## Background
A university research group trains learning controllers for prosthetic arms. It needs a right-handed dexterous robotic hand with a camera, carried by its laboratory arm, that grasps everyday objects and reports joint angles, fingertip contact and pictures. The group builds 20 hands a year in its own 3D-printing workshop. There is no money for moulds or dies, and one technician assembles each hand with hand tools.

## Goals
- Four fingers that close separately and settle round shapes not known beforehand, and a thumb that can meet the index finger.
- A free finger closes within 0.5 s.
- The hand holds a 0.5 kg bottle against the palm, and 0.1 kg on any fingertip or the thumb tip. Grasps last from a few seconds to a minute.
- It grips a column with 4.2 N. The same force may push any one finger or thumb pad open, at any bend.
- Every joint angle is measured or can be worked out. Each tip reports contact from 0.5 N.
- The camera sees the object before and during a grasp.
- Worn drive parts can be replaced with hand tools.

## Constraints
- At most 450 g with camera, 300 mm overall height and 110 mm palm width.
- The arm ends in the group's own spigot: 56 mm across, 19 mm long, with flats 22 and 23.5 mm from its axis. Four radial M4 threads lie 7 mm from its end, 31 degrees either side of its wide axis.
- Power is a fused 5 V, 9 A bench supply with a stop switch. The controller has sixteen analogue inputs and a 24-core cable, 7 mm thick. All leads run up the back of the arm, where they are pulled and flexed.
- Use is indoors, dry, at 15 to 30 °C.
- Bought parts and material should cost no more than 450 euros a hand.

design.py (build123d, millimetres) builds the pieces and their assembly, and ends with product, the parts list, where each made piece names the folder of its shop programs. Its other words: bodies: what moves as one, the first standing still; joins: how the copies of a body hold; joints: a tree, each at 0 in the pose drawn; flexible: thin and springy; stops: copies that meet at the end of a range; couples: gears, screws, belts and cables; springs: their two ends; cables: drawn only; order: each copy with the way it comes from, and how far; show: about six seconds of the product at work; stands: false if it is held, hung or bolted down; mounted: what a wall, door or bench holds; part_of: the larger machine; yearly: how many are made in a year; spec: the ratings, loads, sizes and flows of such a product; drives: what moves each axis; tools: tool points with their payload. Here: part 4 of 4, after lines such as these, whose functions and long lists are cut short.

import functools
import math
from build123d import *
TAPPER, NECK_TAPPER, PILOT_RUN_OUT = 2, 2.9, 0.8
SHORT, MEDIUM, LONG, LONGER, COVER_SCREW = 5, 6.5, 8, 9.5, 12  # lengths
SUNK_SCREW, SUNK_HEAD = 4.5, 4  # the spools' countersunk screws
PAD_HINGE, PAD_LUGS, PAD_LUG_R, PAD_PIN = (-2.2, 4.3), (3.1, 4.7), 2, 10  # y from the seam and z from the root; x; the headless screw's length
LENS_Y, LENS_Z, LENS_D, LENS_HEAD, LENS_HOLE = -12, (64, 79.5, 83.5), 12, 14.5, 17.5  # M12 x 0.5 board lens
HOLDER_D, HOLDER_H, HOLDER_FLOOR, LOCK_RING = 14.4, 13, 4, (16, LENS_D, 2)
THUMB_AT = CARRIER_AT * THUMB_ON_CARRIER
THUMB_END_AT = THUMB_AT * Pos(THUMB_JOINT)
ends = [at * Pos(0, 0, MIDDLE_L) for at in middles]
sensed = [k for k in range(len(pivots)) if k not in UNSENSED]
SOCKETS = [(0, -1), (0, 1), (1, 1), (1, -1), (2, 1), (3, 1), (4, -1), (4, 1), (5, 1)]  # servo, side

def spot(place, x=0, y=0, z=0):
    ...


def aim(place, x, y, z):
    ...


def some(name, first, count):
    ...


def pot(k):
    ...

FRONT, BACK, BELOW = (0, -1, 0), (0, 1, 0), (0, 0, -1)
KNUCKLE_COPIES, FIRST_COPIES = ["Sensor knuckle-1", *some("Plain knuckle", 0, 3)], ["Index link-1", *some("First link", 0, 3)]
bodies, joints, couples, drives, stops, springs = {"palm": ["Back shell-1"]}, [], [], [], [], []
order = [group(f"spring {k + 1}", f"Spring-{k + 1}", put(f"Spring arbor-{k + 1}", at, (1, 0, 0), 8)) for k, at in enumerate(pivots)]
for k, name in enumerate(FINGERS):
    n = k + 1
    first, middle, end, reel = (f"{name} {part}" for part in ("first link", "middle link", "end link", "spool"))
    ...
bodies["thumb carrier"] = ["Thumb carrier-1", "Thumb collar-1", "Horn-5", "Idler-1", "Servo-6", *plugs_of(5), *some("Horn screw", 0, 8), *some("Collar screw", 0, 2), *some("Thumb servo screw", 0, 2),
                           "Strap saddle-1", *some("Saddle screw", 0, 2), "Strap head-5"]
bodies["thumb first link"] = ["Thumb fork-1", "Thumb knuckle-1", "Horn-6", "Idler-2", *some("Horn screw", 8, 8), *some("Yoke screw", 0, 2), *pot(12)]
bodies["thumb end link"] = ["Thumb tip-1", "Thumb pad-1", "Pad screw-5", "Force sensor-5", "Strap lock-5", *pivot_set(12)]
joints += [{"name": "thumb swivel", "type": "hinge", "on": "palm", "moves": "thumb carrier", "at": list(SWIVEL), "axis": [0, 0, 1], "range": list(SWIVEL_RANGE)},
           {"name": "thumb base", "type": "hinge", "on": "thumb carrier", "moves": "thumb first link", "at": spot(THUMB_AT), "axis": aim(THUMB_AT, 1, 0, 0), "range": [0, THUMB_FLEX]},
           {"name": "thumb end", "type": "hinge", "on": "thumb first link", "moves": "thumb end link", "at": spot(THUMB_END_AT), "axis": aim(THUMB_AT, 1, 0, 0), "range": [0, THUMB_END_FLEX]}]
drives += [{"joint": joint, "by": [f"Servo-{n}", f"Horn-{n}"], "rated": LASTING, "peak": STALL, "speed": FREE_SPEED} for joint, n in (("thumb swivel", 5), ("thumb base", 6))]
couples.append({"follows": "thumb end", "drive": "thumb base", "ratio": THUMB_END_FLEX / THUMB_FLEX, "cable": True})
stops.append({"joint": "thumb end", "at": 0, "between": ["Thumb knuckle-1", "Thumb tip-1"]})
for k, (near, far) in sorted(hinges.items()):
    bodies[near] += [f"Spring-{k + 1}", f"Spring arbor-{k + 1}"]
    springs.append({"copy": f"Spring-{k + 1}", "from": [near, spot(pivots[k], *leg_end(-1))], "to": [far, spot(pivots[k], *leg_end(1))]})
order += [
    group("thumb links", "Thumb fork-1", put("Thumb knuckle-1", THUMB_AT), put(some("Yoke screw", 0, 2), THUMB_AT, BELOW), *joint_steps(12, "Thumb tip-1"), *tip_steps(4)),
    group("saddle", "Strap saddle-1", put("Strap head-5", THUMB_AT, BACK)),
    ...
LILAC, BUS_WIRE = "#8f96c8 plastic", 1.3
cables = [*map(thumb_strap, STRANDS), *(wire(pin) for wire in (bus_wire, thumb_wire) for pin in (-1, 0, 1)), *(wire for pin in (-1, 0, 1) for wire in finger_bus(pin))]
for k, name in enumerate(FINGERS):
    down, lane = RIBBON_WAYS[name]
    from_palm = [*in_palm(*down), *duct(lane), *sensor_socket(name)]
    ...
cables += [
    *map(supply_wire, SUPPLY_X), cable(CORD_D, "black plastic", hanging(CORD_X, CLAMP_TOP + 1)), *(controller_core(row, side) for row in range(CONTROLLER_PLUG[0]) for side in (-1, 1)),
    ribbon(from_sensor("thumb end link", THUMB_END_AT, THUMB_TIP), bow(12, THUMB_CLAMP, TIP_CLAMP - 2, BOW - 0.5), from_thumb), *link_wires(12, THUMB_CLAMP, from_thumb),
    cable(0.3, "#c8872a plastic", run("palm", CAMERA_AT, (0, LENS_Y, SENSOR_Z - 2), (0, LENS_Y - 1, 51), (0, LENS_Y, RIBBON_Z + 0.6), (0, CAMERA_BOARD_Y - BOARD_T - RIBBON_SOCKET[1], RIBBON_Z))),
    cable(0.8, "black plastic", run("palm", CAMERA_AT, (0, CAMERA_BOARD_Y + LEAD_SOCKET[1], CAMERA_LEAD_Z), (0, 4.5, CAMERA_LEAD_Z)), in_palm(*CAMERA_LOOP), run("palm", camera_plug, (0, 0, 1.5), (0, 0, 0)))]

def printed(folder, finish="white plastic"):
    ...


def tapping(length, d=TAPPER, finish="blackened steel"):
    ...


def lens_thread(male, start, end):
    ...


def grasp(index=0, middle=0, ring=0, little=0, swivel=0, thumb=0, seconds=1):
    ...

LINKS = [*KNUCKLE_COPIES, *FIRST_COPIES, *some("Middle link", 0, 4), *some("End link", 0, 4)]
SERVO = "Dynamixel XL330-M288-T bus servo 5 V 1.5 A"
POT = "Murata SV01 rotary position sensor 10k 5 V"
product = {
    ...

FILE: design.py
    "pieces": {
        **{name: printed(name.lower().replace(" ", "_")) for name in (
            "Back shell", "Front cover", "Servo retainer", "Swivel bracket", "Sensor knuckle", "Plain knuckle", "Index link", "First link", "First link back", "Middle link", "Middle link back",
            "End link", "Finger pad", "Spool", "Little spool", "Thumb carrier", "Thumb collar", "Strap saddle", "Thumb fork", "Thumb knuckle", "Thumb tip", "Thumb pad", "Wrist flange")},
        "Wrist sleeve": printed("wrist_sleeve", "black plastic"),
        "Cord cover": printed("cord_cover", "black plastic"),
        **{name: printed(name.lower().replace(" ", "_"), "#d2d2d2 plastic") for name in ("Camera bracket", "Camera case", "Camera lid")},
        "Pivot": {"folder": "pivot", "material": "acetal (POM)", "finish": "white plastic"},
        "Spring arbor": {"folder": "spring_arbor", "material": "acetal (POM)", "finish": "white plastic"},
        **{name: {"folder": name.lower().replace(" ", "_"), "material": "silicone rubber", "finish": "black rubber"} for name in (
            "Palm skin", "First link skin", "Middle link skin", "Finger pad skin")},
        "Spring": {"folder": "spring", "material": "spring steel", "finish": "steel", "flexible": True},
        "Wrist board": {"folder": "wrist_board", "material": "FR4", "finish": "green"},
        "Servo": {"bought": SERVO, "material": "PA6-GF30", "finish": "#151515 plastic", "grams": 17},
        "Horn": {"bought": SERVO, "material": "acetal (POM)", "finish": "#151515 plastic", "grams": 1},
        "Idler": {"bought": "XL330 idler from the FPX330-H101 hinge set", "material": "acetal (POM)", "finish": LILAC, "grams": 0.9},
        "Servo plug": {"bought": "JST EHR-3 plug 3 A", "material": "PA6", "finish": LILAC, "grams": 0.3},
        "Bus plug": {"bought": "JST EH plug, 3 pins, 3 A", "material": "PA6", "finish": LILAC, "grams": 0.2},
        "Sensor plug": {"bought": "Molex PicoBlade plug, 6 pins, 1 A", "material": "PA6", "finish": "white plastic", "grams": 0.1},
        "Camera plug": {"bought": "Molex PicoBlade plug, 4 pins, 1 A", "material": "PA6", "finish": "white plastic", "grams": 0.1},
        "Controller plug": {"bought": "JST PHDR-24VS plug, 24 pins, 3 A", "material": "PA6", "finish": "white plastic", "grams": 1},
        "Supply socket": {"bought": "Amass XT30PW-M board socket 15 A", "material": "PA6", "finish": "yellow plastic", "grams": 1},
        "Supply plug": {"bought": "Amass XT30U-F plug 15 A", "material": "PA6", "finish": "yellow plastic", "grams": 1},
        "Potentiometer": {"bought": POT, "material": "PPS-GF40", "finish": "#dcdcdc plastic", "grams": 0.3},
        "Rotor": {"bought": POT, "material": "PPS-GF40", "finish": "white plastic", "grams": 0.05},
        "Force sensor": {"bought": "Interlink FSR 400 Short force-sensing resistor 7.6 mm, 0.2 to 20 N, 5 V", "material": "PET", "finish": "#3a3a3a plastic", "grams": 0.1},

        "Strap head": {"bought": "own head of a toothless nylon cable tie 2.5 x 300 with steel barb, 80 N", "material": "PA6", "finish": "black plastic", "grams": 0.1},
        "Strap lock": {"bought": "head cut from a second toothless nylon cable tie 2.5 with steel barb, 80 N", "material": "PA6", "finish": "black plastic", "grams": 0.1},
        "Camera board": {"bought": "USB camera processor board 38 x 38 with microSD, 5 V 1.2 W", "material": "FR4", "finish": "#4d5280 plastic", "grams": 8},
        "Heat sink": {"bought": "self-adhesive heat sink 14 x 14 x 10", "material": "aluminium 6063-T6", "finish": "black paint", "grams": 2.5},
        "Image sensor": {"bought": "image sensor board with M12 lens holder, 3.3 V 0.3 W", "material": "FR4", "finish": "black plastic", "grams": 3,
                         "threads": [lens_thread(False, HOLDER_H, HOLDER_FLOOR)]},
        "Lens": {"bought": "M12 x 0.5 board lens 3.6 mm", "material": "aluminium 6061-T6", "finish": "#4a4a4a paint", "grams": 4,
                 "threads": [lens_thread(True, *LENS_Z[:2])]},
        "Lock ring": {"bought": "M12 x 0.5 lens lock ring 16 x 2", "material": "aluminium 6061-T6", "finish": "black paint", "grams": 0.5, "threads": [lens_thread(False, LOCK_RING[2], 0)]},
        "Washer": {"bought": "large nylon washer 2.2 x 6.7 x 0.5", "material": "PA6", "finish": LILAC, "grams": 0.02},
        "Thumb washer": {"bought": "large nylon washer 2.2 x 6.7 x 0.5, natural", "material": "PA6", "finish": "white plastic", "grams": 0.02},
        "Pivot screw": {"bought": "ISO7045 M2x5", "finish": "blackened steel"},
        "Thumb pivot screw": {"bought": "ISO7045 M2x5", "finish": "zinc steel"},
        "Sleeve screw": {"bought": "ISO7045 M3x6", "finish": "blackened steel"},
        "Insert": {"bought": "INSERT M3x4"},
        "Pad screw": {"bought": "headless socket screw M2 x 10, ISO 4026", "material": "stainless steel 304", "finish": "stainless steel", "grams": 0.2,
                      "threads": [{"male": True, "d": TAPPER, "pitch": -0.4, "from": [0, 0, 0], "to": [0, 0, -PAD_PIN]}]},  # it forms its thread in the pad, which locks it
        "Spool screw": {"bought": "countersunk tapping screw for plastics 2 x 4.5", "material": "cold-heading steel C10C", "finish": "blackened steel", "grams": 0.1,
                        "threads": [{"male": True, "d": TAPPER, "pitch": -0.9, "from": [0, 0, (TAPPER - SUNK_HEAD) / 2], "to": [0, 0, -SUNK_SCREW]}]},
        **{name: tapping(SHORT) for name in ("Horn screw", "Saddle screw")},
        **{name: tapping(MEDIUM) for name in ("Link screw", "Servo screw", "Board screw", "Camera board screw", "Case screw")},
        **{name: tapping(LONG) for name in ("Retainer screw", "Thumb servo screw", "Yoke screw", "Bracket screw")},
        **{name: tapping(LONGER) for name in ("Knuckle screw", "Frame screw")},
        "Lid screw": tapping(LONG, finish="zinc steel"),
        "Collar screw": tapping(COVER_SCREW, finish="zinc steel"),
        "Cover screw": tapping(COVER_SCREW),
        **{name: tapping(LONGER, NECK_TAPPER) for name in ("Neck screw", "Clamp screw")},
    },
    "bodies": bodies,
    "joins": [*([f"Servo plug-{n + 1}", f"Servo-{k + 1}", "press"] for n, (k, _) in enumerate(SOCKETS)),
              *([f"Force sensor-{k + 1}", f"End link-{k + 1}" if k < 4 else "Thumb tip-1", "glue"] for k in range(5)),
              ["Palm skin-1", "Front cover-1", "glue"],
              *([f"First link skin-{k + 1}", FIRST_COPIES[k], "glue"] for k in range(4)),
              *([f"{part} skin-{k + 1}", f"{part}-{k + 1}", "glue"] for part in ("Middle link", "Finger pad") for k in range(4)),
              *([insert_copy, "Wrist flange-1", "press"] for insert_copy in some("Insert", 0, 4)),
              *([f"Pivot-{k + 1}", LINKS[k + 4], "press"] for k in range(12)), ["Pivot-13", "Thumb tip-1", "press"],
              *([*pot(k), LINKS[k] if k < 12 else "Thumb knuckle-1", "glue"] for k in sensed),
              ["Supply socket-1", "Wrist board-1", "solder"], ["Supply plug-1", "Supply socket-1", "press"], ["Strap head-5", "Strap saddle-1", "press"], ["Heat sink-1", "Camera board-1", "glue"]],
    "joints": joints,
    "couples": couples,
    "stops": stops,
    "springs": springs,
    "drives": drives,
    "tools": [{"on": "Front cover-1", "at": [0, -45, 140], "payload_kg": 0.5}, *({"on": f"Finger pad-{k + 1}", "at": spot(at, 0, -7, 25), "payload_kg": 0.1} for k, at in enumerate(ends)),
              {"on": "Thumb pad-1", "at": spot(THUMB_END_AT, 0, -4, 25), "payload_kg": 0.1}],
    "cables": cables,
    "order": order,
    "show": [grasp(swivel=-48, seconds=0.7), grasp(80, 90, 106, 117, -48, 12, 1.1),  # round a bottle
             grasp(swivel=-36, seconds=0.6), grasp(117, 0, 0, 0, -36, 27, 0.9),  # pad on pad
             grasp(122, 0, 0, 0, -33, 34, 0.5),  # tip on pad
             grasp(swivel=25, seconds=0.7), grasp(159, 159, 163, 163, 25, 0, 0.9), grasp(seconds=0.8)],  # fist
    "stands": False,
    "mounted": ["Wrist sleeve-1"],
    "part_of": "robot arm",
    # The mass is an estimate: 295 g of hand with its six servos, 4 g of skin, 50 g of sleeve and 55 g of camera
    # 4.2 N is the whole hand's grip on a column. One pad bears it too: a straight finger on its stops, and one bent 45 degrees or more with 31 N or less in its strap
    "spec": {"grams": 404, "volts": 5, "size": [None, None, 268],
             "loads": [{"on": "Finger pad-1", "newtons": 4.2, "way": aim(ends[0], *BACK)}, {"on": "Thumb pad-1", "newtons": 4.2, "way": aim(THUMB_AT, *BACK)}]},
}
